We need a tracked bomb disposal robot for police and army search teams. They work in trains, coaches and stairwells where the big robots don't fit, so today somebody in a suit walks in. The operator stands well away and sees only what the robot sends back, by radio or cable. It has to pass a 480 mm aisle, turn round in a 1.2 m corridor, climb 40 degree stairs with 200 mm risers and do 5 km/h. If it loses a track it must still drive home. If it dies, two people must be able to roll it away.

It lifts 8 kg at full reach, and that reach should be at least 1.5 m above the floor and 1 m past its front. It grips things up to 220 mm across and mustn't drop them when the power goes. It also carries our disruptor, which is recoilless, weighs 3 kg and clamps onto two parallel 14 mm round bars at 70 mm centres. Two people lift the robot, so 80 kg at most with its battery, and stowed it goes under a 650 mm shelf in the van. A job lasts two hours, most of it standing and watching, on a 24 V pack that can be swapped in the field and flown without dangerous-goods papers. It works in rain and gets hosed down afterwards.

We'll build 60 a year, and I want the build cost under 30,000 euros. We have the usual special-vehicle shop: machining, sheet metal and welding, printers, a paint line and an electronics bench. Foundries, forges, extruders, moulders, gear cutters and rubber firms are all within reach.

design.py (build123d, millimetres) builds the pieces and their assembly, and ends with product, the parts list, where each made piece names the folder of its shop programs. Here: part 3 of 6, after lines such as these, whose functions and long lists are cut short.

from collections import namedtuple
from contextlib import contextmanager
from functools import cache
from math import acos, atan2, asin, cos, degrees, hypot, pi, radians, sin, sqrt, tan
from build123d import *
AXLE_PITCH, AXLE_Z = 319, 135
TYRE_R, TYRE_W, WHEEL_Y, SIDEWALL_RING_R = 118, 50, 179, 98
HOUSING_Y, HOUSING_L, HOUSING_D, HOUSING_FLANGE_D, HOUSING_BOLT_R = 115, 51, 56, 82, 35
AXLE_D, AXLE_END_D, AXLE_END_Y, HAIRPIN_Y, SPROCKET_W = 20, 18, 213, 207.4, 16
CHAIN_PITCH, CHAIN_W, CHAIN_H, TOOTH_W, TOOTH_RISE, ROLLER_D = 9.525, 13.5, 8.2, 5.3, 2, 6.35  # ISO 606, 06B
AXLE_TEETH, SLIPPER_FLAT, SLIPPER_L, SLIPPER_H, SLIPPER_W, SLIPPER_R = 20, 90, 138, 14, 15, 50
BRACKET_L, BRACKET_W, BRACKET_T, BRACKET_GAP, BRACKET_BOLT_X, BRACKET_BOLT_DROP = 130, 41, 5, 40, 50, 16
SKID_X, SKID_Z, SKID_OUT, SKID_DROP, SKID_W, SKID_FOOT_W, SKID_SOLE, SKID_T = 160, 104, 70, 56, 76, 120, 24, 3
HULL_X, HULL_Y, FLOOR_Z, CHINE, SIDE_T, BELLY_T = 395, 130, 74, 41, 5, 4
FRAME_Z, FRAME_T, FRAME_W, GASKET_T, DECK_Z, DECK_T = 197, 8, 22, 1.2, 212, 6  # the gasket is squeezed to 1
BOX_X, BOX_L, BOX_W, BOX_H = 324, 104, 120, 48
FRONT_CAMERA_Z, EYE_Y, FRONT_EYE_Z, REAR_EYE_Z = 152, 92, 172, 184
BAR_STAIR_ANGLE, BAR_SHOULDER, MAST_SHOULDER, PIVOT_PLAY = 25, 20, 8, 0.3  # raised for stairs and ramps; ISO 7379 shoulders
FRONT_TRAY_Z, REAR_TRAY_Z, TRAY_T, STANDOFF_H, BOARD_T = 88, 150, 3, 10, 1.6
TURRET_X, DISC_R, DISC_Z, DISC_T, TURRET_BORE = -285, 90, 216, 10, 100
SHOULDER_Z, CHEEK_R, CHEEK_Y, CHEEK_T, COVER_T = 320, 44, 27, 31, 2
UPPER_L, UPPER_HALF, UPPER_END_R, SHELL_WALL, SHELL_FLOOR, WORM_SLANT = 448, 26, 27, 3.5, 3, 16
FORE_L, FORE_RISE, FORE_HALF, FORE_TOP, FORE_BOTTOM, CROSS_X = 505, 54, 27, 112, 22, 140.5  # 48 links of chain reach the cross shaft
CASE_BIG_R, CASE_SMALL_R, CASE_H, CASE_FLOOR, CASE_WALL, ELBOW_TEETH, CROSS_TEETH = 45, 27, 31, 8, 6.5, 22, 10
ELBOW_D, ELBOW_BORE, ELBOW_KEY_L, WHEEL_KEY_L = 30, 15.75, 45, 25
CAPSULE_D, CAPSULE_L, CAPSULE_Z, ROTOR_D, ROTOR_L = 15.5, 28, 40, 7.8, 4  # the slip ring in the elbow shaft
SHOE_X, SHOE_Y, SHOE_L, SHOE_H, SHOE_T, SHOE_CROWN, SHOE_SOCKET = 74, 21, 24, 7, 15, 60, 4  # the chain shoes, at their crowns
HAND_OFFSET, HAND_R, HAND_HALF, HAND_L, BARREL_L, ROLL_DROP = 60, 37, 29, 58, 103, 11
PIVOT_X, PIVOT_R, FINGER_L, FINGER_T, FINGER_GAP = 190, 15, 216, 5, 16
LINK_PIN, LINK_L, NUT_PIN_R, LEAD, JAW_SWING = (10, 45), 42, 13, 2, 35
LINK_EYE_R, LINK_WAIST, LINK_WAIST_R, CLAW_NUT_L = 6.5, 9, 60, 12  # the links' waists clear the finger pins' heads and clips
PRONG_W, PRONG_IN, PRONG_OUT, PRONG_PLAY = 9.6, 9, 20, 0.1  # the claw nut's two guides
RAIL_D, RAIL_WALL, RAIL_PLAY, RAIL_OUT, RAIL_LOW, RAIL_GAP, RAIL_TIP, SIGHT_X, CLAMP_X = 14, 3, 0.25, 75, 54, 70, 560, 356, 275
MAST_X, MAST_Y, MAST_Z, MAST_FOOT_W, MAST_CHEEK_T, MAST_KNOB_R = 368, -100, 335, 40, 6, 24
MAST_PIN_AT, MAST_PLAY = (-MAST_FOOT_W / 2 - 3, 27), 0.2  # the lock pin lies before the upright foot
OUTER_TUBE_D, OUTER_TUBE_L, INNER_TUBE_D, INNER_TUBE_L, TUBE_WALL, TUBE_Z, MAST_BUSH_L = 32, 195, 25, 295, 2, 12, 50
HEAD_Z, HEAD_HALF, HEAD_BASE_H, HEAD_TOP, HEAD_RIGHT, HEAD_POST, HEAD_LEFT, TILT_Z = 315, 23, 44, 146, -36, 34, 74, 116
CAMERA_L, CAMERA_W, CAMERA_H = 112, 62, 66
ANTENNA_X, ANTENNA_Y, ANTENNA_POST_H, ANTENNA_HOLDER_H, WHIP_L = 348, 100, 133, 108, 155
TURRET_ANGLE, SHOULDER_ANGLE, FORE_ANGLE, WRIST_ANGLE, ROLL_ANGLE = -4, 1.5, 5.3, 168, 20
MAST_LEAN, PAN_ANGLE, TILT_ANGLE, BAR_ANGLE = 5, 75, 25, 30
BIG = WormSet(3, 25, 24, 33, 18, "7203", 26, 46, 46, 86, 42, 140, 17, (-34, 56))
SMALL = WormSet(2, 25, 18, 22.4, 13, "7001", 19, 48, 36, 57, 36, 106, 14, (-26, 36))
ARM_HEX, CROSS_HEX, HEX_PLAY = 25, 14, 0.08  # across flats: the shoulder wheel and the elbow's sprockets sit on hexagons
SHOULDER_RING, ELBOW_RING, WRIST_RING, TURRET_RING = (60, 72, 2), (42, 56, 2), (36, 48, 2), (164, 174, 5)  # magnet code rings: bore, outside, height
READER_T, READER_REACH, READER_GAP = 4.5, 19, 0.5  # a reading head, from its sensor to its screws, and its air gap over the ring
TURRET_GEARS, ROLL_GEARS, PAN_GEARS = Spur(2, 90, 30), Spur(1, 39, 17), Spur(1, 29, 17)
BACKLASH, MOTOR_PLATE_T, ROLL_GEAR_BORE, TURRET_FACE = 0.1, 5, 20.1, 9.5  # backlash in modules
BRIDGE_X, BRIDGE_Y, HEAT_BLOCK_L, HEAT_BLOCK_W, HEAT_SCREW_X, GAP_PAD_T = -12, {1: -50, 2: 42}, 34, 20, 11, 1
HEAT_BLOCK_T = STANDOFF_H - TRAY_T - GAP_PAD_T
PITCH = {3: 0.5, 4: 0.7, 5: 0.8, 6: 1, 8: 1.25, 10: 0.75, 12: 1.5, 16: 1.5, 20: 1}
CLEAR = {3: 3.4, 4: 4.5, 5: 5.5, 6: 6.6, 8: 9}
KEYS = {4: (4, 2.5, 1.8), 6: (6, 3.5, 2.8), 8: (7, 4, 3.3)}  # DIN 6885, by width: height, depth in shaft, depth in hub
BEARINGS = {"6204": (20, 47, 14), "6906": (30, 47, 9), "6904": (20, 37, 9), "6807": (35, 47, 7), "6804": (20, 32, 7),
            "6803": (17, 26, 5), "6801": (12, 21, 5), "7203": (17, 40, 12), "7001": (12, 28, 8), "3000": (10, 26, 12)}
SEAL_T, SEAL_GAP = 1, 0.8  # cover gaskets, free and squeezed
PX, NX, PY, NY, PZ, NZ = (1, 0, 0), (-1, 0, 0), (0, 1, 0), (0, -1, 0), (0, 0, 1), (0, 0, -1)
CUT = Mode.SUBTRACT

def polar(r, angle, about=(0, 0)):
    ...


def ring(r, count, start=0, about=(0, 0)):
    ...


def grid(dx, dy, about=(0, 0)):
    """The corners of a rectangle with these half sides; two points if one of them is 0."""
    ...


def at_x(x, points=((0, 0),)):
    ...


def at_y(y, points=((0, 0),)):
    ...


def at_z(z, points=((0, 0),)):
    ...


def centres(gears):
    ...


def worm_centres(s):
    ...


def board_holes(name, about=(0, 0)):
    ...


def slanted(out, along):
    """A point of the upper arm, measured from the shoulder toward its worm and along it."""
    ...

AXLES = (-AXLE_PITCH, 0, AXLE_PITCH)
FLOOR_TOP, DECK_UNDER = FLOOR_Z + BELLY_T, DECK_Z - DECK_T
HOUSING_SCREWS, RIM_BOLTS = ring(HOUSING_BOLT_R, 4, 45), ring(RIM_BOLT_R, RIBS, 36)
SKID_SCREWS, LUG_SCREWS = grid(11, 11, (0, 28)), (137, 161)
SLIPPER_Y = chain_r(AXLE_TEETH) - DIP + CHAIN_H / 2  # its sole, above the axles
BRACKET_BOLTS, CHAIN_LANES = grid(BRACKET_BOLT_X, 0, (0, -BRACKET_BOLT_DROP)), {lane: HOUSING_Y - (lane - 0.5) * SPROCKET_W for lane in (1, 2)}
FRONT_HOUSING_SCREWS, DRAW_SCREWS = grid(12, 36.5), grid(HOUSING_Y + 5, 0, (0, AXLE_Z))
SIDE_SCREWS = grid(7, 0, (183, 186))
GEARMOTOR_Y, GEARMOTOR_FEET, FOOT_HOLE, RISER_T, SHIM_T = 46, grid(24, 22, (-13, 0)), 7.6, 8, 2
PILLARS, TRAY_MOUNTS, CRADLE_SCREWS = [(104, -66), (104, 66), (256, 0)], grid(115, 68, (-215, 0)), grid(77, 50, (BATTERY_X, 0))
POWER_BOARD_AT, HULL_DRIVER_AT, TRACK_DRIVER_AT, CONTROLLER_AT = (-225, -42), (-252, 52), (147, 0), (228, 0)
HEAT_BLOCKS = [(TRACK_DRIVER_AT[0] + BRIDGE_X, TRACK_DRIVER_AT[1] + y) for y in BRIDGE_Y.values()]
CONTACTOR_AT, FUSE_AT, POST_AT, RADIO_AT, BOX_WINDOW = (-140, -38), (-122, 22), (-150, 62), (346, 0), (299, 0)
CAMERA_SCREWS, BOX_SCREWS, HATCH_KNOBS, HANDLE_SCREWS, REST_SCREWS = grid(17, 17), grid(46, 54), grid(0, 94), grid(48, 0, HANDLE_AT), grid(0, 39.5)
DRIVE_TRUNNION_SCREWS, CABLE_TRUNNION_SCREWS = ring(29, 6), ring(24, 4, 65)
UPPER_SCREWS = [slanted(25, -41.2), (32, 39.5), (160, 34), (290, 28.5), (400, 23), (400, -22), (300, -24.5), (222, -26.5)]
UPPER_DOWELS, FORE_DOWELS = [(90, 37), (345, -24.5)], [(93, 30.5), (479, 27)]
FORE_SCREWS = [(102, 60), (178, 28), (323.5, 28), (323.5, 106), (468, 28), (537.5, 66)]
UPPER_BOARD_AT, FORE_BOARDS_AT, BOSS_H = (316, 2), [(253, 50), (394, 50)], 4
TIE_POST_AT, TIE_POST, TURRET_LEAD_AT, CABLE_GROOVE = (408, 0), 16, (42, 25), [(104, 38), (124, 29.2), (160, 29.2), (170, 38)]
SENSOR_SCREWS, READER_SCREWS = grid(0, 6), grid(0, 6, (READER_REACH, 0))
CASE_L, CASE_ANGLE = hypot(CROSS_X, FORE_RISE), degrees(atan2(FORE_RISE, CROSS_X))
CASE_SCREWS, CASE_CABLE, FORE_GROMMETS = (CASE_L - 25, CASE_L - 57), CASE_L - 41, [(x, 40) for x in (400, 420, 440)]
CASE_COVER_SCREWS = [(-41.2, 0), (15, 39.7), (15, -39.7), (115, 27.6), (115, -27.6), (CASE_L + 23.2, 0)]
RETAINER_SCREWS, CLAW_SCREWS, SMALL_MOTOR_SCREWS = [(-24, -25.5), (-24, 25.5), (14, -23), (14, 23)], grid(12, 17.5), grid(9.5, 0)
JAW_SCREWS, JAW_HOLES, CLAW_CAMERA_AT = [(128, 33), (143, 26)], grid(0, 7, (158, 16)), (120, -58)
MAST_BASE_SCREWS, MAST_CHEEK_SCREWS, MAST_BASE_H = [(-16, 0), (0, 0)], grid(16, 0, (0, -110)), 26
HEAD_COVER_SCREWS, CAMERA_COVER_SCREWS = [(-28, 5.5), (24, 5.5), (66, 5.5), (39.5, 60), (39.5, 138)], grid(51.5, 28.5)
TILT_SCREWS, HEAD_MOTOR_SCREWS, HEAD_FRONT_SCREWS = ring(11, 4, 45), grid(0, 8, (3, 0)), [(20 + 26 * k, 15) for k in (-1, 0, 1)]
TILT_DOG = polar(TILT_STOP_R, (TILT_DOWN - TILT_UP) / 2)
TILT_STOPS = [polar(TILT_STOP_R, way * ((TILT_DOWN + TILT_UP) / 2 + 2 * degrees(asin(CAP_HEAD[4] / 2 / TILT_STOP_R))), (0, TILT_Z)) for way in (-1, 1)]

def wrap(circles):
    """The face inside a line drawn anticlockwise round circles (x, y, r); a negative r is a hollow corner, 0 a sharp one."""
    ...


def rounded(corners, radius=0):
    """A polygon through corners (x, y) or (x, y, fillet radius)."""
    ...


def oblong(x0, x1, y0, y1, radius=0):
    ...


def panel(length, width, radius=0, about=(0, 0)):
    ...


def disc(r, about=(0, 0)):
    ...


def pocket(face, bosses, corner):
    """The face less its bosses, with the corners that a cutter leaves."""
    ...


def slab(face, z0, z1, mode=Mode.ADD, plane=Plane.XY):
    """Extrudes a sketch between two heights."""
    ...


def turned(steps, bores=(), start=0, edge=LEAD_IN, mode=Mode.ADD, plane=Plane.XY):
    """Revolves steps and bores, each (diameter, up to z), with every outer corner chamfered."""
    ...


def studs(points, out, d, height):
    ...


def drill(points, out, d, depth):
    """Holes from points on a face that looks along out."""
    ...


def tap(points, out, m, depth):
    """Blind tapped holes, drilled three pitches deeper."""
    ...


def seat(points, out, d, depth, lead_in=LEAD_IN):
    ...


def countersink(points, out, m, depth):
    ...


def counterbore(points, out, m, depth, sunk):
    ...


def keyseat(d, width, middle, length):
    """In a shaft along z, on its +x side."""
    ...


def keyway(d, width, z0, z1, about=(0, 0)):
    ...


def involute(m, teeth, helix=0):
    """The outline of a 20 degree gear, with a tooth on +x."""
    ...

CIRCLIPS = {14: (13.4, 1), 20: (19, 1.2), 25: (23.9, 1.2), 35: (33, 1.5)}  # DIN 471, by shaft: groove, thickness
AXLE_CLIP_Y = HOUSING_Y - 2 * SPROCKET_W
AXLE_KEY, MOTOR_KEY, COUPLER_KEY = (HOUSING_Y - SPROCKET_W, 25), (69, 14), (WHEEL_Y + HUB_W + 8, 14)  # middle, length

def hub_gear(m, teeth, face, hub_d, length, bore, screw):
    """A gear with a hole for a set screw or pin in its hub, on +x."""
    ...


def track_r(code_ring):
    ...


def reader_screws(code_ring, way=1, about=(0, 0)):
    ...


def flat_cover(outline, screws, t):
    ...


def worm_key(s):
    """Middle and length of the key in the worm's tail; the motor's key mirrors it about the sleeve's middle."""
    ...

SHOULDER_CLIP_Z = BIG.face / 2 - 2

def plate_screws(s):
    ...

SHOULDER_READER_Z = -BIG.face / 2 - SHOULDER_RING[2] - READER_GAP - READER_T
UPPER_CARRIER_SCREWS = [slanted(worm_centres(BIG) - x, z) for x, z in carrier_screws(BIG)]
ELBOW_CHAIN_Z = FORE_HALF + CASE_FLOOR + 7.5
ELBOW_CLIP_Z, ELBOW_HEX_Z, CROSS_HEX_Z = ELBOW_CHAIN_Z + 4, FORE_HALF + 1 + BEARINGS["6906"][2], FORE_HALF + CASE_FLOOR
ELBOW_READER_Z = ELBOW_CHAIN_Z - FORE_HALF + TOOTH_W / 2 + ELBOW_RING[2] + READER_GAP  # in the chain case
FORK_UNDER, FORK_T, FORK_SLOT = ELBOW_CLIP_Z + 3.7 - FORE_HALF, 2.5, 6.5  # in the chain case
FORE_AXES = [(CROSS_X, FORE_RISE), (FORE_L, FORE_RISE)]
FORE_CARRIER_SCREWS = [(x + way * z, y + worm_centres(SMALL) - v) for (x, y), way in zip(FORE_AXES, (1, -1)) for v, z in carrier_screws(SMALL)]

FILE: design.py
def make_roll_gear():
    with BuildPart() as p:
        slab(involute(ROLL_GEARS.m, ROLL_GEARS.wheel), 0, 8)
        studs(at_z(8), PZ, 26, 3)
        studs(at_z(8), PZ, 23, 4)
        seat(at_z(12), PZ, ROLL_GEAR_BORE, 12, 0.3)
        keyway(ROLL_GEAR_BORE, 4, 0, 12)
    return p.part


# The parts on the roll axis have z along it, measured from the wrist.
SPINDLE_FACE, SPINDLE_FLANGE_D, GRIP_MOTOR_FACE, SCREW_END = PIVOT_X - 19, 50, PIVOT_X - 40, PIVOT_X + 46
ROLL_BEARING_Z = HAND_L + BARREL_L - BEARINGS["6807"][2]
SCREW_START, SCREW_BEARING_Z, LOCKNUT_T = GRIP_MOTOR_FACE + 4, SPINDLE_FACE - 9, 4  # DIN 981 KM0 on M10 x 0.75
LOCK_THREAD_END = SCREW_BEARING_Z - 0.5


def make_roll_spindle():  # its front bearing lies between a shoulder and a circlip, and takes push and pull on the claw
    groove, t = CIRCLIPS[35]
    with BuildPart() as p:
        turned([(20, HAND_L + 1.7), (CIRCLIPS[20][0], HAND_L + 3), (20, HAND_L + 22), (23.5, HAND_L + 24), (34.5, ROLL_BEARING_Z - 7), (35, ROLL_BEARING_Z - t - 0.1),
                (groove, ROLL_BEARING_Z), (35, HAND_L + BARREL_L), (38.5, SPINDLE_FACE - 6), (SPINDLE_FLANGE_D, SPINDLE_FACE)],
               [(6.1, HAND_L + 28), (29, SPINDLE_FACE)], start=HAND_L + 0.5, edge=0.3)
        drill(at_z(HAND_L + 28), PZ, 11, 20)
        keyseat(20, 4, HAND_L + 9, 8)
        drill(at_z(SPINDLE_FACE, CLAW_SCREWS), PZ, 4, 6)
    return p.part


def make_slip_ring_case():
    with BuildPart() as p:
        turned([(12.5, 0)], [(0, -8), (6.1, 0)], start=-18, edge=0.3)
    return p.part


def make_slip_ring_rotor():
    with BuildPart() as p:
        turned([(6, 6)], start=-7.9, edge=0.3)
    return p.part


def make_screw_housing():
    top = SPINDLE_FACE + 3
    with BuildPart() as p:
        turned([(28.95, SPINDLE_FACE), (SPINDLE_FLANGE_D, top)], [(12.1, GRIP_MOTOR_FACE + 3), (26, top)], start=GRIP_MOTOR_FACE, edge=0.3)
        drill(at_z(GRIP_MOTOR_FACE, SMALL_MOTOR_SCREWS), NZ, CLEAR[3], 3)
        drill(at_z(top, CLAW_SCREWS), PZ, CLEAR[4], 3)
    return p.part


def make_thrust_ring():  # carries the lead screw's bearing over the motor's screws
    with BuildPart() as p:
        turned([(25.8, 9)], [(19, 9)], edge=0.3)
        slab(panel(30, 7), 0, 2.5, CUT)
    return p.part


def make_lead_screw():
    with BuildPart() as p:
        turned([(10, LOCK_THREAD_END), (9, LOCK_THREAD_END + 2 * PITCH[10]), (10, SCREW_BEARING_Z + 12), (13, PIVOT_X), (8.2, PIVOT_X + 6), (12, SCREW_END)], start=SCREW_START)
        slab(panel(4, 12), GRIP_MOTOR_FACE, GRIP_MOTOR_FACE + 9.5, CUT)
    return p.part


def make_screw_locknut():  # holds the lead screw in its bearing as the jaws open
    with BuildPart() as p:
        turned([(13.5, 1), (18, LOCKNUT_T)], [(10, LOCKNUT_T)], edge=0.3)
        with PolarLocations(9, 4):
            Box(4, 3, 10, mode=CUT)
    return p.part


def make_claw_head():
    """The nut slides on its two prongs, which take the load's weight off the lead screw."""
    base, half = SPINDLE_FACE + 3, PRONG_W / 2
    nose = PIVOT_X + round(nut_x(JAW_SWING) - CLAW_NUT_L / 2, 1)  # stops the nut with the jaws wide open
    prong = [(half + 4, base, 0), (half + 4, base + 5, 0), (half, base + 5, 3.2), (half, SCREW_END, 1)]
    with BuildPart() as p:
        slab(panel(34, 49, 8), base, base + 5)
        slab(rounded([(-23.5, base, 0), (23.5, base, 0), (23.5, nose), (-23.5, nose)], 8.5), 0.1 - FINGER_GAP / 2, FINGER_GAP / 2 - 0.1, plane=Plane.XZ)
        slab(rounded(prong + [(-x, z, r) for x, z, r in prong[::-1]]), -PRONG_OUT, PRONG_OUT, plane=Plane.XZ)
        slab(panel(2 * PRONG_W, 2 * PRONG_IN), nose, SCREW_END, CUT)
        drill(at_z(base), NZ, 13.5, 30)
        drill(at_z(base), NZ, 20, 1)
        drill(at_z(base, CLAW_SCREWS), NZ, CLEAR[4], 5)
        drill(at_y(FINGER_GAP / 2, grid(PIVOT_R, 0, (0, PIVOT_X))), PY, 8, FINGER_GAP)
    return p.part


def make_claw_nut():
    width = FINGER_GAP + 2 * FINGER_T
    with BuildPart() as p:
        slab(panel(2 * NUT_PIN_R + 11, CLAW_NUT_L, 4), -width / 2, width / 2, plane=Plane.XZ)
        for side in (-1, 1):
            slab(panel(PRONG_W + PRONG_PLAY, 14), side * (PRONG_IN - PRONG_PLAY / 2), side * width, CUT, Plane.XZ)
        drill(at_z(CLAW_NUT_L / 2), PZ, 12, CLAW_NUT_L)
        drill(at_y(width / 2, grid(NUT_PIN_R, 0)), PY, 6, width)
    return p.part


JAW_X = 152

def make_finger_plate():
    with BuildPart() as p:
        slab(wrap([(0, PIVOT_R, 8.5), (48, 18, -39), (JAW_X - 1.3, 14, 1), (JAW_X - 1.3, 30.5, 1), (46, 33, 46), (38, 30, 44)]), 0, FINGER_T)
        for a, b in (((21, 59), (36, 67)), ((58, 66), (82, 55)), ((95, 49), (115, 39.5))):
            slab(wrap([(*a, 3), (*b, 3)]), 0, FINGER_T, CUT)
        drill([(0, PIVOT_R, 0)], NZ, 8, FINGER_T)
        drill(at_z(0, [LINK_PIN]), NZ, 6, FINGER_T)
        drill(at_z(0, JAW_SCREWS), NZ, CLEAR[4], FINGER_T)
    return p.part


def make_jaw():
    half = FINGER_GAP / 2
    with BuildPart() as p:
        slab(rounded([(JAW_X, 2), (FINGER_L, 2), (FINGER_L, 10, 2), (JAW_X + 32, 15, 30), (JAW_X + 6, 30, 3), (JAW_X, 30)]), -half - FINGER_T, half + FINGER_T)
        slab(rounded([(JAW_X, 2), (JAW_X, 30), (124, 43, 4), (118, 31, 4)]), -half, half)
        drill(at_z(half, JAW_SCREWS), PZ, 4, FINGER_GAP)
        for side in (-1, 1):
            tap(at_z(side * (half + FINGER_T), JAW_HOLES), (0, 0, side), 3, 6)  # for claw tools
    return p.part


def make_jaw_pad():
    with BuildPart() as p:
        slab(panel(FINGER_L - JAW_X, FINGER_GAP + 2 * FINGER_T, 1), 0, 2)
    return p.part


def make_finger_link():
    hollow = LINK_WAIST / 2 + LINK_WAIST_R
    with BuildPart() as p:
        slab(wrap([(0, 0, LINK_EYE_R), (LINK_L / 2, -hollow, -LINK_WAIST_R), (LINK_L, 0, LINK_EYE_R), (LINK_L / 2, hollow, -LINK_WAIST_R)]), 0, 3)
        drill([(0, 0, 0), (LINK_L, 0, 0)], NZ, 6, 3)
    return p.part


PIVOT_GRIP, LINK_GRIP = FINGER_GAP + 2 * FINGER_T + 0.2, FINGER_GAP + 2 * FINGER_T + 6.6


def clevis_pin(d, groove, grip):
    with BuildPart() as p:
        turned([(d + 3.5, 0), (d - 0.05, grip), (groove, grip + 0.8), (d - 0.05, grip + 2.5)], start=-2, edge=0.3)
    return p.part


def make_finger_pin():
    return clevis_pin(8, 6, PIVOT_GRIP)


def make_link_pin():
    return clevis_pin(6, 5, LINK_GRIP)


def make_e_clip(groove):
    with BuildPart() as p:
        turned([(groove + 6, 0.7)], [(groove, 0.7)], edge=0)
        slab(oblong(0, 10, -0.42 * groove, 0.42 * groove), 0, 0.7, CUT)
    return p.part


# Mast: z runs up the tubes from the folding pivot.

def make_mast_base():
    half = MAST_FOOT_W / 2
    with BuildPart() as p:
        slab(oblong(-26, 27, -half, half, 2), 0, MAST_BASE_H)
        counterbore(at_z(MAST_BASE_H, MAST_BASE_SCREWS), PZ, 6, MAST_BASE_H, 12)
        for side in (-1, 1):
            tap([(x, side * half, MAST_Z - DECK_Z + z) for x, z in MAST_CHEEK_SCREWS], (0, side, 0), 5, 9.5)
    return p.part


def make_mast_cheek():
    foot = DECK_Z - MAST_Z + 0.5
    with BuildPart() as p:
        slab(rounded([(-26, foot, 2), (27, foot, 2), (27, -40, 20), (37, -20, 20), (37, 40, 12), (-30, 40, 6)]), 0, MAST_CHEEK_T)
        with BuildSketch():
            SlotArc(Edge.make_circle(MAST_KNOB_R, start_angle=-MAST_LEAN, end_angle=90), 6.3)
        extrude(amount=MAST_CHEEK_T, mode=CUT)
        drill(at_z(0), NZ, 8, MAST_CHEEK_T)
        drill([(Rot(0, 0, -MAST_LEAN) * Pos(*MAST_PIN_AT)).position], NZ, 6, MAST_CHEEK_T)
        drill(at_z(0, MAST_CHEEK_SCREWS), NZ, CLEAR[5], MAST_CHEEK_T)
    return p.part


def make_mast_foot():
    half, side_y = MAST_FOOT_W / 2, MAST_FOOT_W / 2 - MAST_PLAY
    with BuildPart() as p:
        slab(rounded([(-half, -10), (32, -10), (32, 10), (half, 22, 8), (half, 45, 1), (-half, 45, 1)], 6), -side_y, side_y, plane=Plane.XZ)
        seat(at_z(45), PZ, OUTER_TUBE_D + 0.1, 45 - TUBE_Z)
        seat(at_z(-10), NZ, 14, 30, 2)
        drill(at_y(half, [(0, 0), (MAST_KNOB_R, 0)]), PY, 6, MAST_FOOT_W)
        for side in (-1, 1):
            drill(at_y(side * half), (0, side, 0), 8, MAST_SHOULDER - MAST_CHEEK_T - PIVOT_PLAY)
    return p.part


def tube(d, length):
    with BuildPart() as p:
        turned([(d, length)], [(d - 2 * TUBE_WALL, length)], edge=0)
    return p.part


def make_outer_tube():
    return tube(OUTER_TUBE_D, OUTER_TUBE_L)


TUBE_SCREWS = at_x(-INNER_TUBE_D / 2, [(0, INNER_TUBE_L - 10)])


def make_inner_tube():
    blank = tube(INNER_TUBE_D, INNER_TUBE_L)
    with BuildPart() as p:
        add(blank)
        drill(TUBE_SCREWS, NX, CLEAR[3], 2 * TUBE_WALL)
    return p.part


def make_mast_bush():  # guides the inner tube and stops it under the collar
    with BuildPart() as p:
        turned([(OUTER_TUBE_D - 2 * TUBE_WALL - 0.3, MAST_BUSH_L)], [(INNER_TUBE_D + 0.1, MAST_BUSH_L)], edge=0.2)
    return p.part


COLLAR_KNOB = (26.5, 12)


def make_mast_collar():
    with BuildPart() as p:
        slab(wrap([(0, 0, 20), (19.3, -16, -5), (32, -9, 2), (32, 9, 2), (19.3, 16, -5)]), -22, 22)
        seat(at_z(-22), NZ, OUTER_TUBE_D, 22)
        seat(at_z(22), PZ, INNER_TUBE_D + 0.1, 22)
        slab(oblong(0, 40, -1, 1), -22, 22, CUT)
        slab(oblong(6, 40, -25, 25), 0, 2, CUT)
        screws = [COLLAR_KNOB, (COLLAR_KNOB[0], -COLLAR_KNOB[1])]
        drill(at_y(-11, screws), NY, 6, 22)
        drill(at_y(-11, screws), NY, CLEAR[6], 11)
    return p.part


def mast_ring(outline, t):
    slab(outline, 0, t)
    drill(at_z(0), NZ, OUTER_TUBE_D + 0.3, t)


def make_microphone_arm():
    with BuildPart() as p:
        mast_ring(wrap([(0, 0, 23), (-52, 0, 13)]), 8)
        drill([(-52, 0, 0)], NZ, 12, 8)
    return p.part


def make_microphone():
    with BuildPart() as p:
        turned([(7, -18), (10, -8), (12, 0), (26, 55)], start=-26, edge=1)
    return p.part


def make_rear_camera_arm():
    with BuildPart() as p:
        mast_ring(wrap([(0, 0, 23), (24, 17, -5), (74, 24, 2), (74, 28, 2), (0, 22, 8)]), 12)
        drill(at_y(30, grid(8, 0, (58, 6))), PY, CLEAR[4], 8)
    return p.part


def make_pan_spindle():
    tube_top = TUBE_Z + INNER_TUBE_L - HEAD_Z
    with BuildPart() as p:
        turned([(INNER_TUBE_D - 2 * TUBE_WALL - 0.1, tube_top), (27, -1.5), (19.5, 0), (17, 22)], [(10, 4), (12.6, 22)], start=tube_top - 20, edge=0.3)
        slab(oblong(8, 12, -6, 6), 15, 22, CUT)
        drill([(*polar(INNER_TUBE_D / 2, -PAN_ANGLE), tube_top - 10)], (*polar(1, -PAN_ANGLE), 0), 3, INNER_TUBE_D / 2)
    return p.part


def make_pan_gear():
    with BuildPart() as p:
        studs(at_z(0), NZ, 19.5, 2)
        hub_gear(PAN_GEARS.m, PAN_GEARS.wheel, 4, 25, 10, 17, 3)
        drill(at_z(0), PZ, 17, 2)
    return p.part


def make_pan_pinion():
    with BuildPart() as p:
        hub_gear(PAN_GEARS.m, PAN_GEARS.pinion, 4, 13, 10, 6, 3)
    return p.part


def make_head_gearmotor():
    with BuildPart() as p:
        slab(oblong(-9, 18, -13, 13, 3), -18, 0)
        turned([(17, 41)], start=17, edge=1, plane=Plane((0, 0, -9), z_dir=PX))
        drill(at_z(0), PZ, 6.1, 10)
        tap(at_z(-18, HEAD_MOTOR_SCREWS), NZ, 3, 6)
    return p.part


def head_outline():
    return rounded([(HEAD_RIGHT, 0), (HEAD_LEFT, 0), (HEAD_LEFT, HEAD_TOP), (HEAD_POST, HEAD_TOP), (HEAD_POST, HEAD_BASE_H, 5.2), (HEAD_RIGHT, HEAD_BASE_H)], 4)


def make_head_housing():
    """x is the way the camera looks; the post stands on its left."""
    right, left, ceiling, post = HEAD_RIGHT + 3, HEAD_LEFT - 3, HEAD_BASE_H - 3, HEAD_POST + 11
    room = [(right, 11), (left, 11), (left, HEAD_TOP - 3), (post, HEAD_TOP - 3), (post, ceiling, 1), (right, ceiling), (right, 26), (8, 26, 1), (8, 23, 1), (right, 23)]
    with BuildPart() as p:
        slab(head_outline(), COVER_T - HEAD_HALF, HEAD_HALF, plane=Plane.YZ)
        slab(rounded(room, 5.2), -HEAD_HALF, HEAD_HALF - 3, CUT, Plane.YZ)
        seat(at_z(0), NZ, BEARINGS["6803"][1], 10)
        drill(at_z(0), NZ, 23, 11)
        drill(at_z(23), NZ, 6.1, 3)
        seat([(0, HEAD_POST, TILT_Z)], NY, BEARINGS["6801"][1], 10)
        drill([(0, HEAD_POST, TILT_Z)], NY, 18, 11)
        drill([(y, centres(PAN_GEARS) + x, HEAD_BASE_H) for x, y in HEAD_MOTOR_SCREWS], PZ, CLEAR[3], 3)
        drill([(y, HEAD_LEFT, TILT_Z - x) for x, y in HEAD_MOTOR_SCREWS], PY, CLEAR[3], 3)
        tap(at_x(COVER_T - HEAD_HALF, HEAD_COVER_SCREWS), NX, 3, 7)
        drill([(0, HEAD_RIGHT, 33.5)], NY, 10, 6)
        drill(at_y(HEAD_POST, TILT_STOPS), NY, 4, 11)
        drill(at_x(HEAD_HALF, HEAD_FRONT_SCREWS), PX, 3, 3)
    return p.part


def head_cover(t):
    return flat_cover(head_outline(), HEAD_COVER_SCREWS, t)


def make_head_cover():
    return head_cover(COVER_T)


def make_head_gasket():
    return head_cover(SEAL_T)


def make_tilt_shaft():
    with BuildPart() as p:
        turned([(29, 4), (14.5, 5), (12, 23)], [(6, 23)], edge=0.3)
        drill(at_z(0, TILT_SCREWS), NZ, 3, 4)
        drill([(6, 0, 19.5)], PX, 3, 6)
    return p.part


def make_camera_housing():
    """x is the way it looks, y is up, and it opens toward +z."""
    with BuildPart() as p:
        slab(panel(CAMERA_L, CAMERA_H, 4), 0, CAMERA_W - COVER_T)
        slab(pocket(panel(CAMERA_L - 6, CAMERA_H - 6), [disc(4, c) for c in CAMERA_COVER_SCREWS], 6.2), 3, CAMERA_W, CUT)
        countersink(at_z(3, TILT_SCREWS), PZ, 3, 3)
        drill(at_z(0, [TILT_DOG]), NZ, 4, 3)
        tap(at_z(CAMERA_W - COVER_T, CAMERA_COVER_SCREWS), PZ, 3, 7)
        drill([(CAMERA_L / 2, 0, CAMERA_W / 2 - 1)], PX, 38, 3)
        drill(at_y(-CAMERA_H / 2, grid(15, 0, (0, CAMERA_W / 2 - 1))), NY, CLEAR[3], 3)
    return p.part


def camera_cover(t):
    return flat_cover(panel(CAMERA_L, CAMERA_H, 4) - disc(5), CAMERA_COVER_SCREWS, t)


def make_camera_cover():
    return camera_cover(COVER_T)


def make_camera_gasket():
    return camera_cover(SEAL_T)


def make_zoom_camera():
    with BuildPart() as p:
        slab(oblong(-38, 38, -30, 22, 3), -22, 16)
        turned([(32, 50)], [(0, 48), (27, 50)], start=37, plane=Plane.YZ)
        tap(at_y(-30, grid(15, 0)), NY, 3, 6)
    return p.part


def make_lamp_ring():
    with BuildPart() as p:
        turned([(37.8, 0), (56, 14)], [(30, 4), (0, 6), (30, 9), (50, 14)], start=-3)
        studs(at_z(9, ring(20, 10)), PZ, 5, 2)
    return p.part


def make_antenna_post():
    with BuildPart() as p:
        slab(rounded([(-26, 0, 0), (26, 0, 0), (26, 8), (10, 8), (10, ANTENNA_POST_H, 9), (-10, ANTENNA_POST_H, 9), (-10, 8), (-26, 8)], 2), -6, 6)
        drill([(0, ANTENNA_POST_H - 10, 6)], PZ, 6, 12)
        drill(at_y(0, grid(19, 0)), NY, CLEAR[5], 8)
    return p.part


def make_antenna_holder():
    top = ANTENNA_HOLDER_H - 10
    with BuildPart() as p:
        slab(rounded([(-10, -10, 9), (10, -10, 9), (10, top), (-28, top), (-28, top - 6), (-10, top - 6)], 2), -6, 6)
        drill(at_z(6), PZ, CLEAR[6], 12)
        drill([(-19, top, 0)], PY, 8, 6)
    return p.part


def make_antenna():
    with BuildPart() as p:
        turned([(6.3, -8), (8, 0), (12, 14), (8, 60), (6, WHIP_L)], start=-13)
    return p.part


# Fitting: every copy's place and body, its joins, and the order of assembly.
# Screws in metal, the wrist nut and the lead screw's locknut get threadlocker, which also seals their holes, and what is bolted through the hull
# is bedded on non-setting sealant; neither is drawn

places, bodies, joins, joints, couples, loops, stops, drives, benches = {}, {"hull": []}, [], [], [], [], [], [], [[]]
SIDE, AXIAL, OVER = Rot(90, 0, 0), Plane.YZ.location, Rot(180, 0, 0)


def point(at, p=(0, 0, 0)):
    return list((at * Pos(*p)).position)


def direction(at, v=PZ):
    return list((at * Pos(*v)).position - at.position)


def stand(piece, at, body):
    places.setdefault(piece, []).append(at)
    bodies.setdefault(body, []).append(f"{piece}-{len(places[piece])}")
    return bodies[body][-1]


def step(copies, at, way, travel):
    """way is a direction in the frame at, a list of moves, or how a band is laid in place."""
    how = {"in_place": way} if isinstance(way, str) else {"path": [direction(at, v) for v in way]} if isinstance(way, list) else {"from": direction(at, way), "travel": travel}
    benches[-1].append({"put": copies, **(how if benches[-1] else {})})


def put(piece, at, body="hull", way=PZ, travel=120, **joined):
    copy = stand(piece, at, body)
    step([copy], at, way, travel)
    joins.extend([copy, other, kind] for kind, others in joined.items() for other in ([others] if isinstance(others, str) else others))
    return copy


def fasten(piece, frame, points, out, body="hull", travel=None, path=None, **joined):
    copies = [stand(piece, frame * Plane(p, z_dir=out).location, body) for p in points]
    step(copies, frame, path or out, travel or int(piece.rpartition("x")[2]) + 3)
    joins.extend([copy, other, kind] for kind, other in joined.items() for copy in copies)
    return copies


def unit(fixed, moving, at, body, moving_body, way=PZ, travel=120, spin=0):
    copies = [stand(fixed, at, body), stand(moving, at * Rot(0, 0, spin), moving_body)]
    step(copies, at, way, travel)
    return copies


def bearing(size, at, body, inner_body, way=PZ, travel=60):
    """Gives the outer and the inner ring."""
    return unit(f"Bearing {size} outer", f"Bearing {size} inner", at, body, inner_body, way, travel)


def seated(rings, housing, shaft):  # seats drawn at nominal size are k5 and K7 fits
    joins.extend([[rings[0], housing, "press"], [rings[1], shaft, "press"]])


def key(frame, d, width, middle, length, body, way=PX):
    return put(f"Key {width}x{length:g}", frame * Pos(d / 2 - KEYS[width][1] + KEYS[width][0] / 2, 0, middle), body, way, 20)


def circlip(d, at, body, shaft):
    return put(f"Circlip {d}", at, body, PZ, 30, snap=shaft)


@contextmanager
def group(name, at=Pos(), way=PZ, travel=150):
    """What is built aside, and then goes in as one."""
    benches.append([])
    yield
    steps = benches.pop()
    benches[-1].append({"group": name, "steps": steps})
    step(["@" + name], at, way, travel)


def joint(name, on, moves, at, span=None, kind="hinge", axis=PZ, **more):
    joints.append({"name": name, "type": kind, "on": on, "moves": moves, "at": point(at), "axis": direction(at, axis), **({"range": span} if span else {}), **more})


def drive(name, by, rated, peak, speed, brake=False):
    drives.append({"joint": name, "by": by, "rated": rated, "peak": peak, "speed": speed, "brake": brake})


def meshed(wheel, pinion, gears):
    """The least turn of the pinion that brings a gap to the wheel's tooth."""
    def bearing_of(a, b):
        p = (a.inverse() * b).position
        return degrees(atan2(p.Y, p.X))
    alike, pitch = direction(wheel.inverse() * pinion)[2], 360 / gears.pinion
    return (bearing_of(pinion, wheel) + alike * bearing_of(wheel, pinion) * gears.wheel / gears.pinion) % pitch - pitch / 2


TURRET = Pos(TURRET_X, 0) * Rot(0, 0, TURRET_ANGLE)
SHOULDER = TURRET * Pos(0, 0, SHOULDER_Z) * SIDE
UPPER = SHOULDER * Rot(0, 0, SHOULDER_ANGLE)
ELBOW = UPPER * Pos(UPPER_L, 0)
FORE = ELBOW * Rot(0, 0, -SHOULDER_ANGLE) * Rot(0, 180, 0) * Rot(0, 0, FORE_ANGLE)
CROSS = FORE * Pos(CROSS_X, FORE_RISE)
WRIST = FORE * Pos(FORE_L, FORE_RISE) * Rot(0, 0, WRIST_ANGLE)
HAND = WRIST * Pos(0, 0, -HAND_OFFSET)
CLAW = HAND * Pos(0, -ROLL_DROP) * Rot(-ROLL_ANGLE, 0, 0)
SPINDLE = CLAW * AXIAL
SIGHT = FORE * Pos(SIGHT_X, RAIL_LOW, RAIL_OUT)
MAST_PIVOT = Pos(MAST_X, MAST_Y, MAST_Z)
MAST = MAST_PIVOT * Rot(0, MAST_LEAN, 0)
HEAD = MAST * Pos(0, 0, HEAD_Z) * Rot(0, 0, PAN_ANGLE)
CAMERA = HEAD * Pos(0, HEAD_POST - 5, TILT_Z) * Rot(0, TILT_ANGLE, 0) * SIDE
HULL, REAR_BOX = Pos(), Pos(BOX_X, 0, DECK_Z + SEAL_GAP)
SIDES, AXLE_NAMES = {"left": -1, "right": 1}, dict(zip(("front", "middle", "rear"), AXLES))
ties = {}


def tie_mount(name, frame, p, out, along, body, on, height=6.5):
    """A cable tie's mount, and the hold that it gives a bundle running along it."""
    at = frame * Plane(p, x_dir=along, z_dir=out).location
    ties[name] = {"tie": put("Tie mount", at, body, PZ, 40, glue=on), "at": point(at, (0, 0, height)), "along": direction(at, PX)}


def axle_frame(x, side):
    return Plane((x, 0, AXLE_Z), x_dir=PX, z_dir=(0, side, 0)).location


def fit_cover(name, face, screws, body, side=1):
    """A gasket, its cover and their screws, on the +z or -z side of a housing's face."""
    out = (0, 0, side)
    put(name + " gasket", face * Pos(0, 0, min(side, 0) * SEAL_T), body, out, 60)
    cover = put(name + " cover", face * Pos(0, 0, side * SEAL_GAP + min(side, 0) * COVER_T), body, out, 60)
    fasten("Button screw M3x8", face, at_z(side * (SEAL_GAP + COVER_T), screws), out, body)
    return cover


def fit_board(name, at, body="hull"):
    put(name, at, body, PZ, 40)
    fasten("Button screw M3x8", at, at_z(BOARD_T, board_holes(name)), PZ, body)


def fit_hull():
    belly = put("Belly", HULL)  # TIG welded
    sides = [put("Side plate", Pos(0, side * (HULL_Y - SIDE_T / 2) + SIDE_T / 2) * SIDE, way=(0, 0, -side), weld=belly) for side in (-1, 1)]
    put("Top frame", Pos(0, 0, FRAME_Z), weld=[belly, *sides])
    for side in (-1, 1):
        fasten("Button screw M5x8", HULL, at_y(side * HULL_Y, SIDE_SCREWS), (0, side, 0))  # they close the holes for accessories
    for k, (x, side) in enumerate(grid(SKID_X, 1)):
        at = Pos(x, side * HULL_Y, SKID_Z) * Rot(0, 0, 90 - 90 * side)
        with group(f"skid {k + 1}", at, PY):
            put("Skid gusset", at * Pos(-SKID_T / 2, 0) * AXIAL, way=PY, weld=put("Skid", at))
        fasten("Button screw M6x16", at, at_y(SKID_T, SKID_SCREWS), PY)
        fasten("Lock nut M6", at, at_y(-SIDE_T, SKID_SCREWS), NY, travel=20)
    for end, z in ((-1, FRONT_EYE_Z), (1, REAR_EYE_Z)):
        for y in (-EYE_Y, EYE_Y):
            put("Tow eye", Plane((end * HULL_X, y, z), x_dir=PZ, z_dir=(end, 0, 0)).location)
        fasten("Lock nut M8", HULL, at_x(end * (HULL_X - BELLY_T), grid(EYE_Y, 0, (0, z))), (-end, 0, 0), travel=25)
    put("Battery cradle", Pos(0, 0, FLOOR_TOP), travel=160)
    fasten("Button screw M5x14", HULL, at_z(FLOOR_Z, CRADLE_SCREWS), NZ)
    for side in SIDES.values():
        put("Motor riser", Pos(AXLE_PITCH, side * GEARMOTOR_Y, FLOOR_TOP), travel=160)
    for name, x, side in (("left front", -165, -1), ("left middle", -50, -1), ("left hatch", 45, -1), ("left rear", 140, -1), ("right front", -50, 1), ("right rear", 80, 1), ("sensor", -240, 1)):
        tie_mount(name, HULL, (x, side * (HULL_Y - SIDE_T), FRAME_Z - 10), (0, -side, 0), PX, "hull", sides[side > 0], 8 if "right" in name else 7)


def fit_axles():
    w = BEARINGS["6204"][2]
    for side_name, side in SIDES.items():
        sprockets = {}
        for name, x in AXLE_NAMES.items():
            at, body = axle_frame(x, side), f"{side_name} {name} wheel"
            with group(body + " axle", HULL, [(0, -110 * side, 0), (0, 0, 160)]):
                housing = put("Front housing" if name == "front" else "Axle housing", at * Pos(0, 0, HOUSING_Y))
                outer = bearing("6204", at * Pos(0, 0, HOUSING_Y + w + SPROCKET_W), "hull", body)
                put("Axle seal", at * Pos(0, 0, HOUSING_Y + HOUSING_L - 7), press=housing)
                shaft = put("Drive axle" if name == "rear" else "Axle", at, body)
                put("Axle spacer", at * Pos(0, 0, HOUSING_Y + w), body, NZ)
                seated(outer, housing, shaft)
                seated(bearing("6204", at * Pos(0, 0, HOUSING_Y), "hull", body, NZ, 90), housing, shaft)
                key(at, AXLE_D, 6, *AXLE_KEY, body)
                for lane, idle in ((1, "rear"), (2, "front")):
                    y = HOUSING_Y - lane * SPROCKET_W
                    sprockets[name, lane] = put("Axle spacer", at * Pos(0, 0, y), body, NZ) if name == idle else put("Axle sprocket", at * Pos(0, 0, y + SPROCKET_W / 2), body, NZ)
                circlip(AXLE_D, at * Pos(0, 0, AXLE_CLIP_Y) * OVER, body, shaft)
                if name == "rear":
                    key(at, AXLE_D, 6, *MOTOR_KEY, body)
            fasten("Flanged screw M6x14", at, at_z(HULL_Y, FRONT_HOUSING_SCREWS if name == "front" else HOUSING_SCREWS), PZ)
            joint(body, "hull", body, Pos(x, side * WHEEL_Y, AXLE_Z), axis=NY)
        for lane, driver, follower in ((2, "rear", "middle"), (1, "middle", "front")):
            at = Plane((AXLE_NAMES[follower] + AXLE_PITCH / 2, 0, AXLE_Z), x_dir=(-side, 0, 0), z_dir=(0, side, 0)).location
            slipper = at * Pos(0, SLIPPER_Y, CHAIN_LANES[lane])
            with group(f"{side_name} {follower} tensioner", at, [(0, 0, -20), (0, 160, 0)]):
                put("Tensioner bracket", at)
                put("Chain tensioner", slipper, way=NY)
                fasten("Button screw M4x12", slipper, at_y(SLIPPER_H + BRACKET_T, grid(SLIPPER_FLAT / 2, 0)), PY)
            fasten("Flanged screw M6x20", at, at_z(HULL_Y - SIDE_T - BRACKET_T, BRACKET_BOLTS), NZ, path=[(0, 0, -70), (0, 160, 0)])
            fasten("Lock nut M6", at, at_z(HULL_Y, BRACKET_BOLTS), PZ, travel=20)
            chain = put("Axle chain", at * Pos(-AXLE_PITCH / 2, 0, CHAIN_LANES[lane]), way="wound")
            couples.append({"follows": f"{side_name} {follower} wheel", "drive": f"{side_name} {driver} wheel", "between": [sprockets[follower, lane], sprockets[driver, lane]], "belt": chain})
    fasten("Bonded seal", HULL, at_x(-HULL_X, DRAW_SCREWS), NX, travel=40)
    fasten("Cap screw M5x35", HULL, at_x(-HULL_X - SEAL_T, DRAW_SCREWS), NX)
    for side_name, side in SIDES.items():
        foot = Pos(AXLE_PITCH, side * GEARMOTOR_Y, FLOOR_TOP)
        step([stand("Motor shim", foot * Pos(*p), "hull") for p in at_z(RISER_T, GEARMOTOR_FEET)], foot, [(0, 0, 5), (0, -20 * side, 0), (0, 0, 160)], 0)
        motor = unit(f"{side_name.title()} gearmotor", "Gearmotor hub", axle_frame(AXLE_PITCH, side) * Pos(0, 0, GEARMOTOR_Y), "hull", f"{side_name} rear wheel", [(0, 0, -23), (0, -160 * side, 0)])
        fasten("Button screw M6x25", foot, at_z(-BELLY_T, GEARMOTOR_FEET), NZ)
        drive(f"{side_name} rear wheel", motor, 22, 60, 830, True)


def fit_electronics():
    camera = Plane((BELLY_T - HULL_X, 0, FRONT_CAMERA_Z), x_dir=PY, z_dir=NX).location
    put("Drive camera", camera, way=NZ)
    fasten("Button screw M4x10", camera, at_z(BELLY_T, CAMERA_SCREWS), PZ)
    fasten("Tray pillar", HULL, at_z(FLOOR_TOP, PILLARS), PZ, travel=160)
    fasten("Button screw M5x12", HULL, at_z(FLOOR_Z, PILLARS), NZ)
    fasten("Tray mount", HULL, at_z(FLOOR_TOP, TRAY_MOUNTS), PZ, travel=160)
    fasten("Button screw M4x8", HULL, at_z(FLOOR_Z, TRAY_MOUNTS), NZ)
    for name, z, screw, feet, boards in (("Front tray", FRONT_TRAY_Z, "Button screw M4x8", TRAY_MOUNTS, {"Power board": POWER_BOARD_AT, "Joint driver": HULL_DRIVER_AT}),
                                         ("Rear tray", REAR_TRAY_Z, "Button screw M5x12", PILLARS, {"Track driver": TRACK_DRIVER_AT, "Controller": CONTROLLER_AT})):
        with group(name.lower()):
            tray = put(name, Pos(0, 0, z))
            for board, centre in boards.items():
                fasten("Standoff", HULL, at_z(z, board_holes(board, centre)), PZ, travel=20, press=tray)
            if z == FRONT_TRAY_Z:
                for piece, centre in (("Contactor", CONTACTOR_AT), ("Main fuse", FUSE_AT), ("Minus post", POST_AT)):
                    put(piece, Pos(*centre, z + TRAY_T))
                fasten("Button screw M4x8", HULL, at_z(z, grid(15, 0, CONTACTOR_AT) + grid(15, 0, FUSE_AT) + [POST_AT]), NZ)
                tie_mount("tray", HULL, (TURRET_X - 22, 0, z + TRAY_T), PZ, PX, "hull", tray)
            else:
                for centre in HEAT_BLOCKS:
                    at = Pos(*centre, z + TRAY_T)
                    block = put("Heat block", at)
                    fasten("Button screw M3x8", at, at_z(-TRAY_T, grid(HEAT_SCREW_X, 0)), NZ)
                    put("Gap pad", at * Pos(0, 0, HEAT_BLOCK_T), glue=block)
        fasten(screw, HULL, at_z(z + TRAY_T, feet), PZ)
        for board, centre in boards.items():
            fit_board(board, Pos(*centre, z + STANDOFF_H))


def fit_cartridge(s, name, at, wheel_at, body):
    """Worm, bearings and gearmotor in their carrier, which is laid into the wheel's throat. Gives the worm and the motor."""
    kind, spinner, w = "Shoulder" if s is BIG else "Forearm", name + " worm", BEARINGS[s.bearing][2]
    tooth = direction(at.inverse() * wheel_at, PX)
    spin = -s.teeth * degrees(atan2(tooth[2], -tooth[0])) % 360
    turning = at * Rot(0, 0, spin)
    with group(name + " cartridge", at, NX, 50):
        housing = put(kind + " carrier", at, body)
        with group(spinner, at):
            screw = put(kind + " worm", turning, spinner)
            seated(bearing(s.bearing, at * Pos(0, 0, -s.span - w), body, spinner, NZ), housing, screw)
            seated(bearing(s.bearing, at * Pos(0, 0, s.span), body, spinner), housing, screw)
            key(turning, 12, 4, *worm_key(s), spinner)
            coupling = put(kind + " sleeve", turning, spinner)
        put(kind + " shim", at * Pos(0, 0, s.span + w), body)
        put(kind + " thrust tube", at, body)
        with group(name + " motor", at):
            put(kind + " motor plate", at * Pos(0, 0, s.plate), body)
            motor = unit(kind + " gearmotor", kind + " motor shaft", at * Pos(0, 0, s.plate + MOTOR_PLATE_T), body, spinner, spin=spin)
            fasten("Flat screw M3x10", at, at_z(s.plate, ring(s.face_r, 4, 45)), NZ, body)
        fasten("Cap screw M4x12", at, at_z(s.plate + MOTOR_PLATE_T, plate_screws(s)), PZ, body)
    joins.append([motor[1], coupling, "press"])
    joint(spinner, body, spinner, at)
    return screw, motor


def fit_sensor(at, body, out=PZ):
    put("Arm sensor", at, body, out, 50)
    fasten("Button screw M3x10", at, at_z(READER_T * (out == PZ), READER_SCREWS), out, body)


def case_frame(side):
    return FORE * Rot(0, 0, CASE_ANGLE) * Rot(90 - 90 * side, 0, 0) * Pos(0, 0, FORE_HALF)


def fit_chain_case(side):
    fasten("Flat screw M4x10", FORE, at_z(side * FORE_HALF, FORE_CARRIER_SCREWS), (0, 0, side), "forearm")
    at = case_frame(side)
    case = put("Chain case", at, "forearm")
    fasten("Cap screw M6x16", at, [(x, 0, CASE_FLOOR) for x in CASE_SCREWS], PZ, "forearm")
    seated(bearing("6906", at * Pos(0, 0, 1), "forearm", "upper arm"), case, "Elbow shaft-1")


def fit_elbow_chain(side):
    wheels, case = [], case_frame(side)
    for at, body, piece, flats, shaft in ((ELBOW * Rot(90 + 90 * side, 0, 0), "upper arm", "Elbow sprocket", ARM_HEX, "Elbow shaft-1"),
                                          (CROSS * Rot(90 - 90 * side, 0, 0), "cross shaft", "Cross sprocket", CROSS_HEX, "Cross shaft-1")):
        wheels.append(put(piece, at * Pos(0, 0, ELBOW_CHAIN_Z), body))
        circlip(flats, at * Pos(0, 0, ELBOW_CLIP_Z), body, shaft)
    chain = put("Elbow chain", case * Pos(0, 0, ELBOW_CHAIN_Z - FORE_HALF), "forearm", "wound")
    for turn in (0, 180):
        at = case * Pos(SHOE_X, 0, CASE_FLOOR) * Rot(0, 0, turn) * Pos(0, SHOE_Y)
        put("Chain shoe", at, "forearm", travel=40)
        fasten("Set screw M6x16", at, [(0, SHOE_H - SHOE_SOCKET + 16, SHOE_T / 2)], PY, "forearm")
    return wheels[::-1], chain

def fit_arm():
    """The arm is built lying on its left side, and is wired before its right shells go on."""
    # Shells and chain cases meet metal to metal on flange sealant, and the worms and chains are greased; neither is drawn
    joint("shoulder", "turret", "upper arm", SHOULDER, [-SHOULDER_ANGLE, 200 - SHOULDER_ANGLE])
    joint("elbow", "upper arm", "forearm", FORE, [0, 260], after={"shoulder": 85})
    joint("cross shaft", "forearm", "cross shaft", CROSS)
    joint("wrist", "forearm", "hand", WRIST, [-260, 0], after={"shoulder": 85, "elbow": 90})
    floor, shafts = SHELL_FLOOR - FORE_HALF, (("cross shaft", CROSS, "Cross shaft-1"), ("hand", WRIST, "Wrist shaft-1"))
    shell = put("Forearm left", FORE, "forearm")
    for (body, at, shaft), name, way, board in zip(shafts, ("elbow", "wrist"), (1, -1), FORE_BOARDS_AT):
        fit_board("Joint driver", FORE * Pos(*board, floor + BOSS_H), "forearm")
        seated(bearing("6904", at * Pos(0, 0, -25), "forearm", body), shell, shaft)
        put(shaft[:-2], at, body, NZ)
        key(at, 20, 6, 0, WHEEL_KEY_L, body, [(5, 0, 0), (0, 0, 70)])
        centre = (FORE_AXES[way < 0][0], FORE_RISE + worm_centres(SMALL), 0)
        with group(name + " gearing", at, PZ, 90):  # a throated wheel goes in together with its worm
            wheel = put("Forearm wheel", at, body)
            if name == "wrist":
                put("Forearm magnet", at * Pos(0, 0, SMALL.face / 2), body, glue=wheel)
            screw, motor = fit_cartridge(SMALL, name, FORE * Plane(centre, x_dir=NY, z_dir=(way, 0, 0)).location, at, "forearm")
        couples.append({"follows": name + " worm", "drive": "wrist" if way < 0 else "cross shaft", "ratio": way * SMALL.teeth, "between": [screw, wheel]})
        drive(name, motor, *{"elbow": (133, 170, 10), "wrist": (63, 100, 22)}[name], True)
    fit_chain_case(-1)
    shaft = put("Elbow shaft", ELBOW, "upper arm", NZ)
    wheels, chain = fit_elbow_chain(-1)
    capsule, rotor = unit("Elbow ring case", "Elbow ring rotor", ELBOW * Pos(0, 0, CAPSULE_Z), "upper arm", "forearm")
    joins.append([capsule, shaft, "glue"])
    put("Rotor fork", case_frame(-1), "forearm", glue=rotor)  # silicone, which leaves the rotor free to centre itself
    fasten("Button screw M3x10", case_frame(-1), at_z(FORK_UNDER + FORK_T, reader_screws(ELBOW_RING)), PZ, "forearm")
    couples.insert(0, {"follows": "cross shaft", "drive": "elbow", "ratio": -ELBOW_TEETH / CROSS_TEETH, "between": wheels, "belt": chain})  # the large sprocket stands still
    key(ELBOW, ELBOW_D, 8, 0, ELBOW_KEY_L, "upper arm")
    with group("upper arm left", UPPER, NZ):
        shell = put("Upper arm left", UPPER, "upper arm", press=shaft)
        with group("cable trunnion", UPPER):
            trunnion = put("Cable trunnion", UPPER, "upper arm")
            seated(bearing("6906", SHOULDER * Pos(0, 0, CHEEK_Y + 7), "turret", "upper arm"), "Cable cheek-1", trunnion)
        fasten("Button screw M5x8", UPPER, at_z(UPPER_HALF - SHELL_FLOOR, CABLE_TRUNNION_SCREWS), NZ, "upper arm")
        fit_board("Joint driver", UPPER * Pos(*UPPER_BOARD_AT, UPPER_HALF - SHELL_FLOOR - BOSS_H) * OVER, "upper arm")
        for name, p in (("upper root", (85, 20)), ("upper middle", (222, 27))):
            tie_mount(name, UPPER, (*p, UPPER_HALF - SHELL_FLOOR), NZ, PX, "upper arm", shell)
        tie_mount("upper end", UPPER, (*TIE_POST_AT, UPPER_HALF - SHELL_FLOOR - TIE_POST), NZ, PX, "upper arm", shell)
    with group("upper arm right", UPPER, NZ):
        shell = put("Upper arm right", UPPER, "upper arm")
        fasten("Shell dowel", UPPER, at_z(-6, UPPER_DOWELS), PZ, "upper arm", 20, press=shell)
        fit_sensor(UPPER * Pos(track_r(SHOULDER_RING), 0, SHOULDER_READER_Z), "upper arm")
        seated(bearing("6906", UPPER * Pos(0, 0, -24), "upper arm", "turret"), shell, "Drive trunnion-1")
        trunnion = put("Drive trunnion", SHOULDER, "turret", NZ)
        at = UPPER * Plane((*slanted(worm_centres(BIG), 0), 0), x_dir=(*slanted(-1, 0), 0), z_dir=(*slanted(0, 1), 0)).location
        with group("shoulder gearing", SHOULDER):
            wheel = put("Shoulder wheel", SHOULDER, "turret")
            put("Shoulder magnet", SHOULDER * Pos(0, 0, -BIG.face / 2) * OVER, "turret", glue=wheel)
            screw, motor = fit_cartridge(BIG, "shoulder", at, SHOULDER, "upper arm")
        circlip(ARM_HEX, SHOULDER * Pos(0, 0, SHOULDER_CLIP_Z), "turret", trunnion)
        fasten("Flat screw M4x10", UPPER, at_z(-UPPER_HALF, UPPER_CARRIER_SCREWS), NZ, "upper arm")
    couples.append({"follows": "shoulder worm", "drive": "shoulder", "ratio": BIG.teeth, "between": [screw, wheel]})
    drive("shoulder", motor, 215, 260, 10, True)
    fasten("Cap screw M4x30", UPPER, at_z(-22, UPPER_SCREWS), NZ, "upper arm")
    fasten("Flat screw M4x10", UPPER, at_z(UPPER_HALF, UPPER_CARRIER_SCREWS), PZ, "upper arm")
    with group("forearm right", FORE):
        shell = put("Forearm right", FORE, "forearm")
        fasten("Shell dowel", FORE, at_z(6, FORE_DOWELS), NZ, "forearm", 20, press=shell)
        fasten("Grommet", FORE, at_z(FORE_HALF, FORE_GROMMETS), PZ, "forearm", 20, press=shell)
        for body, at, shaft in shafts:
            seated(bearing("6904", at * Pos(0, 0, 16), "forearm", body, NZ), shell, shaft)
        fit_sensor(FORE * Pos(FORE_L - track_r(WRIST_RING), FORE_RISE, 16) * Rot(0, 180, 0), "forearm")
    fasten("Cap screw M4x30", FORE, at_z(22, FORE_SCREWS), PZ, "forearm")
    fit_chain_case(1)
    wheels, _ = fit_elbow_chain(1)
    put("Elbow magnet", ELBOW * OVER * Pos(0, 0, ELBOW_CHAIN_Z + TOOTH_W / 2), "upper arm", glue=wheels[1])
    fit_sensor(case_frame(1) * Pos(track_r(ELBOW_RING), 0, ELBOW_READER_Z + READER_T) * OVER, "forearm", NZ)
    for side in (-1, 1):
        fit_cover("Chain", case_frame(side) * Pos(0, 0, CASE_H), CASE_COVER_SCREWS, "forearm")


def nut_x(swing):
    """The claw nut's distance ahead of the finger pivots, with the fingers open by this angle."""
    x, y, _ = point(Pos(0, PIVOT_R) * Rot(0, 0, swing), (LINK_PIN[0], LINK_PIN[1] - PIVOT_R))
    return x + sqrt(LINK_L ** 2 - (y - NUT_PIN_R) ** 2)


GRIP_TURN = (nut_x(0) - round(nut_x(JAW_SWING), 1)) * 360 / LEAD  # until the nut meets the claw head's nose


def fit_pin(piece, clip, at, grip, body):
    pin = put(piece, at * Pos(0, 0, -grip / 2), body, NZ, 50)
    put(clip, at * Pos(0, 0, grip / 2 + 0.05), body, NX, 12, snap=pin)


def fit_fingers():
    nut = put("Claw nut", SPINDLE * Pos(0, 0, PIVOT_X + nut_x(0)), "claw nut")
    joint("claw nut", "claw", "claw nut", SPINDLE * Pos(0, 0, PIVOT_X + nut_x(0)), kind="slide")
    couples.append({"follows": "claw nut", "drive": "jaws", "ratio": -LEAD / 360, "between": [nut, "Lead screw-1"]})
    stops.append({"joint": "jaws", "at": GRIP_TURN, "between": [nut, "Claw head-1"]})
    for k, finger in enumerate(("lower finger", "upper finger")):
        flip = Rot(180 * k, 0, 0)
        at, half = CLAW * flip * Pos(PIVOT_X, 0), FINGER_GAP / 2
        with group(finger, at, PY):
            jaw = put("Jaw", at, finger)
            put("Jaw pad", at * Pos((JAW_X + FINGER_L) / 2, 2) * SIDE, finger, glue=jaw)
            for side in (-1, 1):
                put("Finger plate", at * Pos(0, 0, side * (half + FINGER_T / 2) - FINGER_T / 2), finger, (0, 0, side))
                fasten("Button screw M4x12", at, at_z(side * (half + FINGER_T), JAW_SCREWS), (0, 0, side), finger)
        fit_pin("Finger pin", "E-clip 6", at * Pos(0, PIVOT_R) * Rot(0, 0, -90) * flip, PIVOT_GRIP, "claw")
        joint(finger, "claw", finger, at * Pos(0, PIVOT_R))
        link = at * Pos(*LINK_PIN) * Rot(0, 0, degrees(atan2(NUT_PIN_R - LINK_PIN[1], nut_x(0) - LINK_PIN[0])))
        for side_name, side in SIDES.items():
            body, middle = f"{finger} {side_name} link", link * Pos(0, 0, side * (LINK_GRIP / 2 - 1.6))
            step([stand("Finger link", middle * Pos(0, 0, -1.5), body)], at, [(0, 0, 3 * side), (25, 0, 0), tuple(direction(flip, (235, -50, 0)))], 0)
            joint(body, finger, body, middle)
            loops.append({"between": [body, "claw nut"], "at": point(middle, (LINK_L, 0)), "axis": direction(at)})
        fit_pin("Link pin", "E-clip 5", link * flip, LINK_GRIP, finger)
        fit_pin("Link pin", "E-clip 5", link * Pos(LINK_L, 0) * flip, LINK_GRIP, "claw nut")
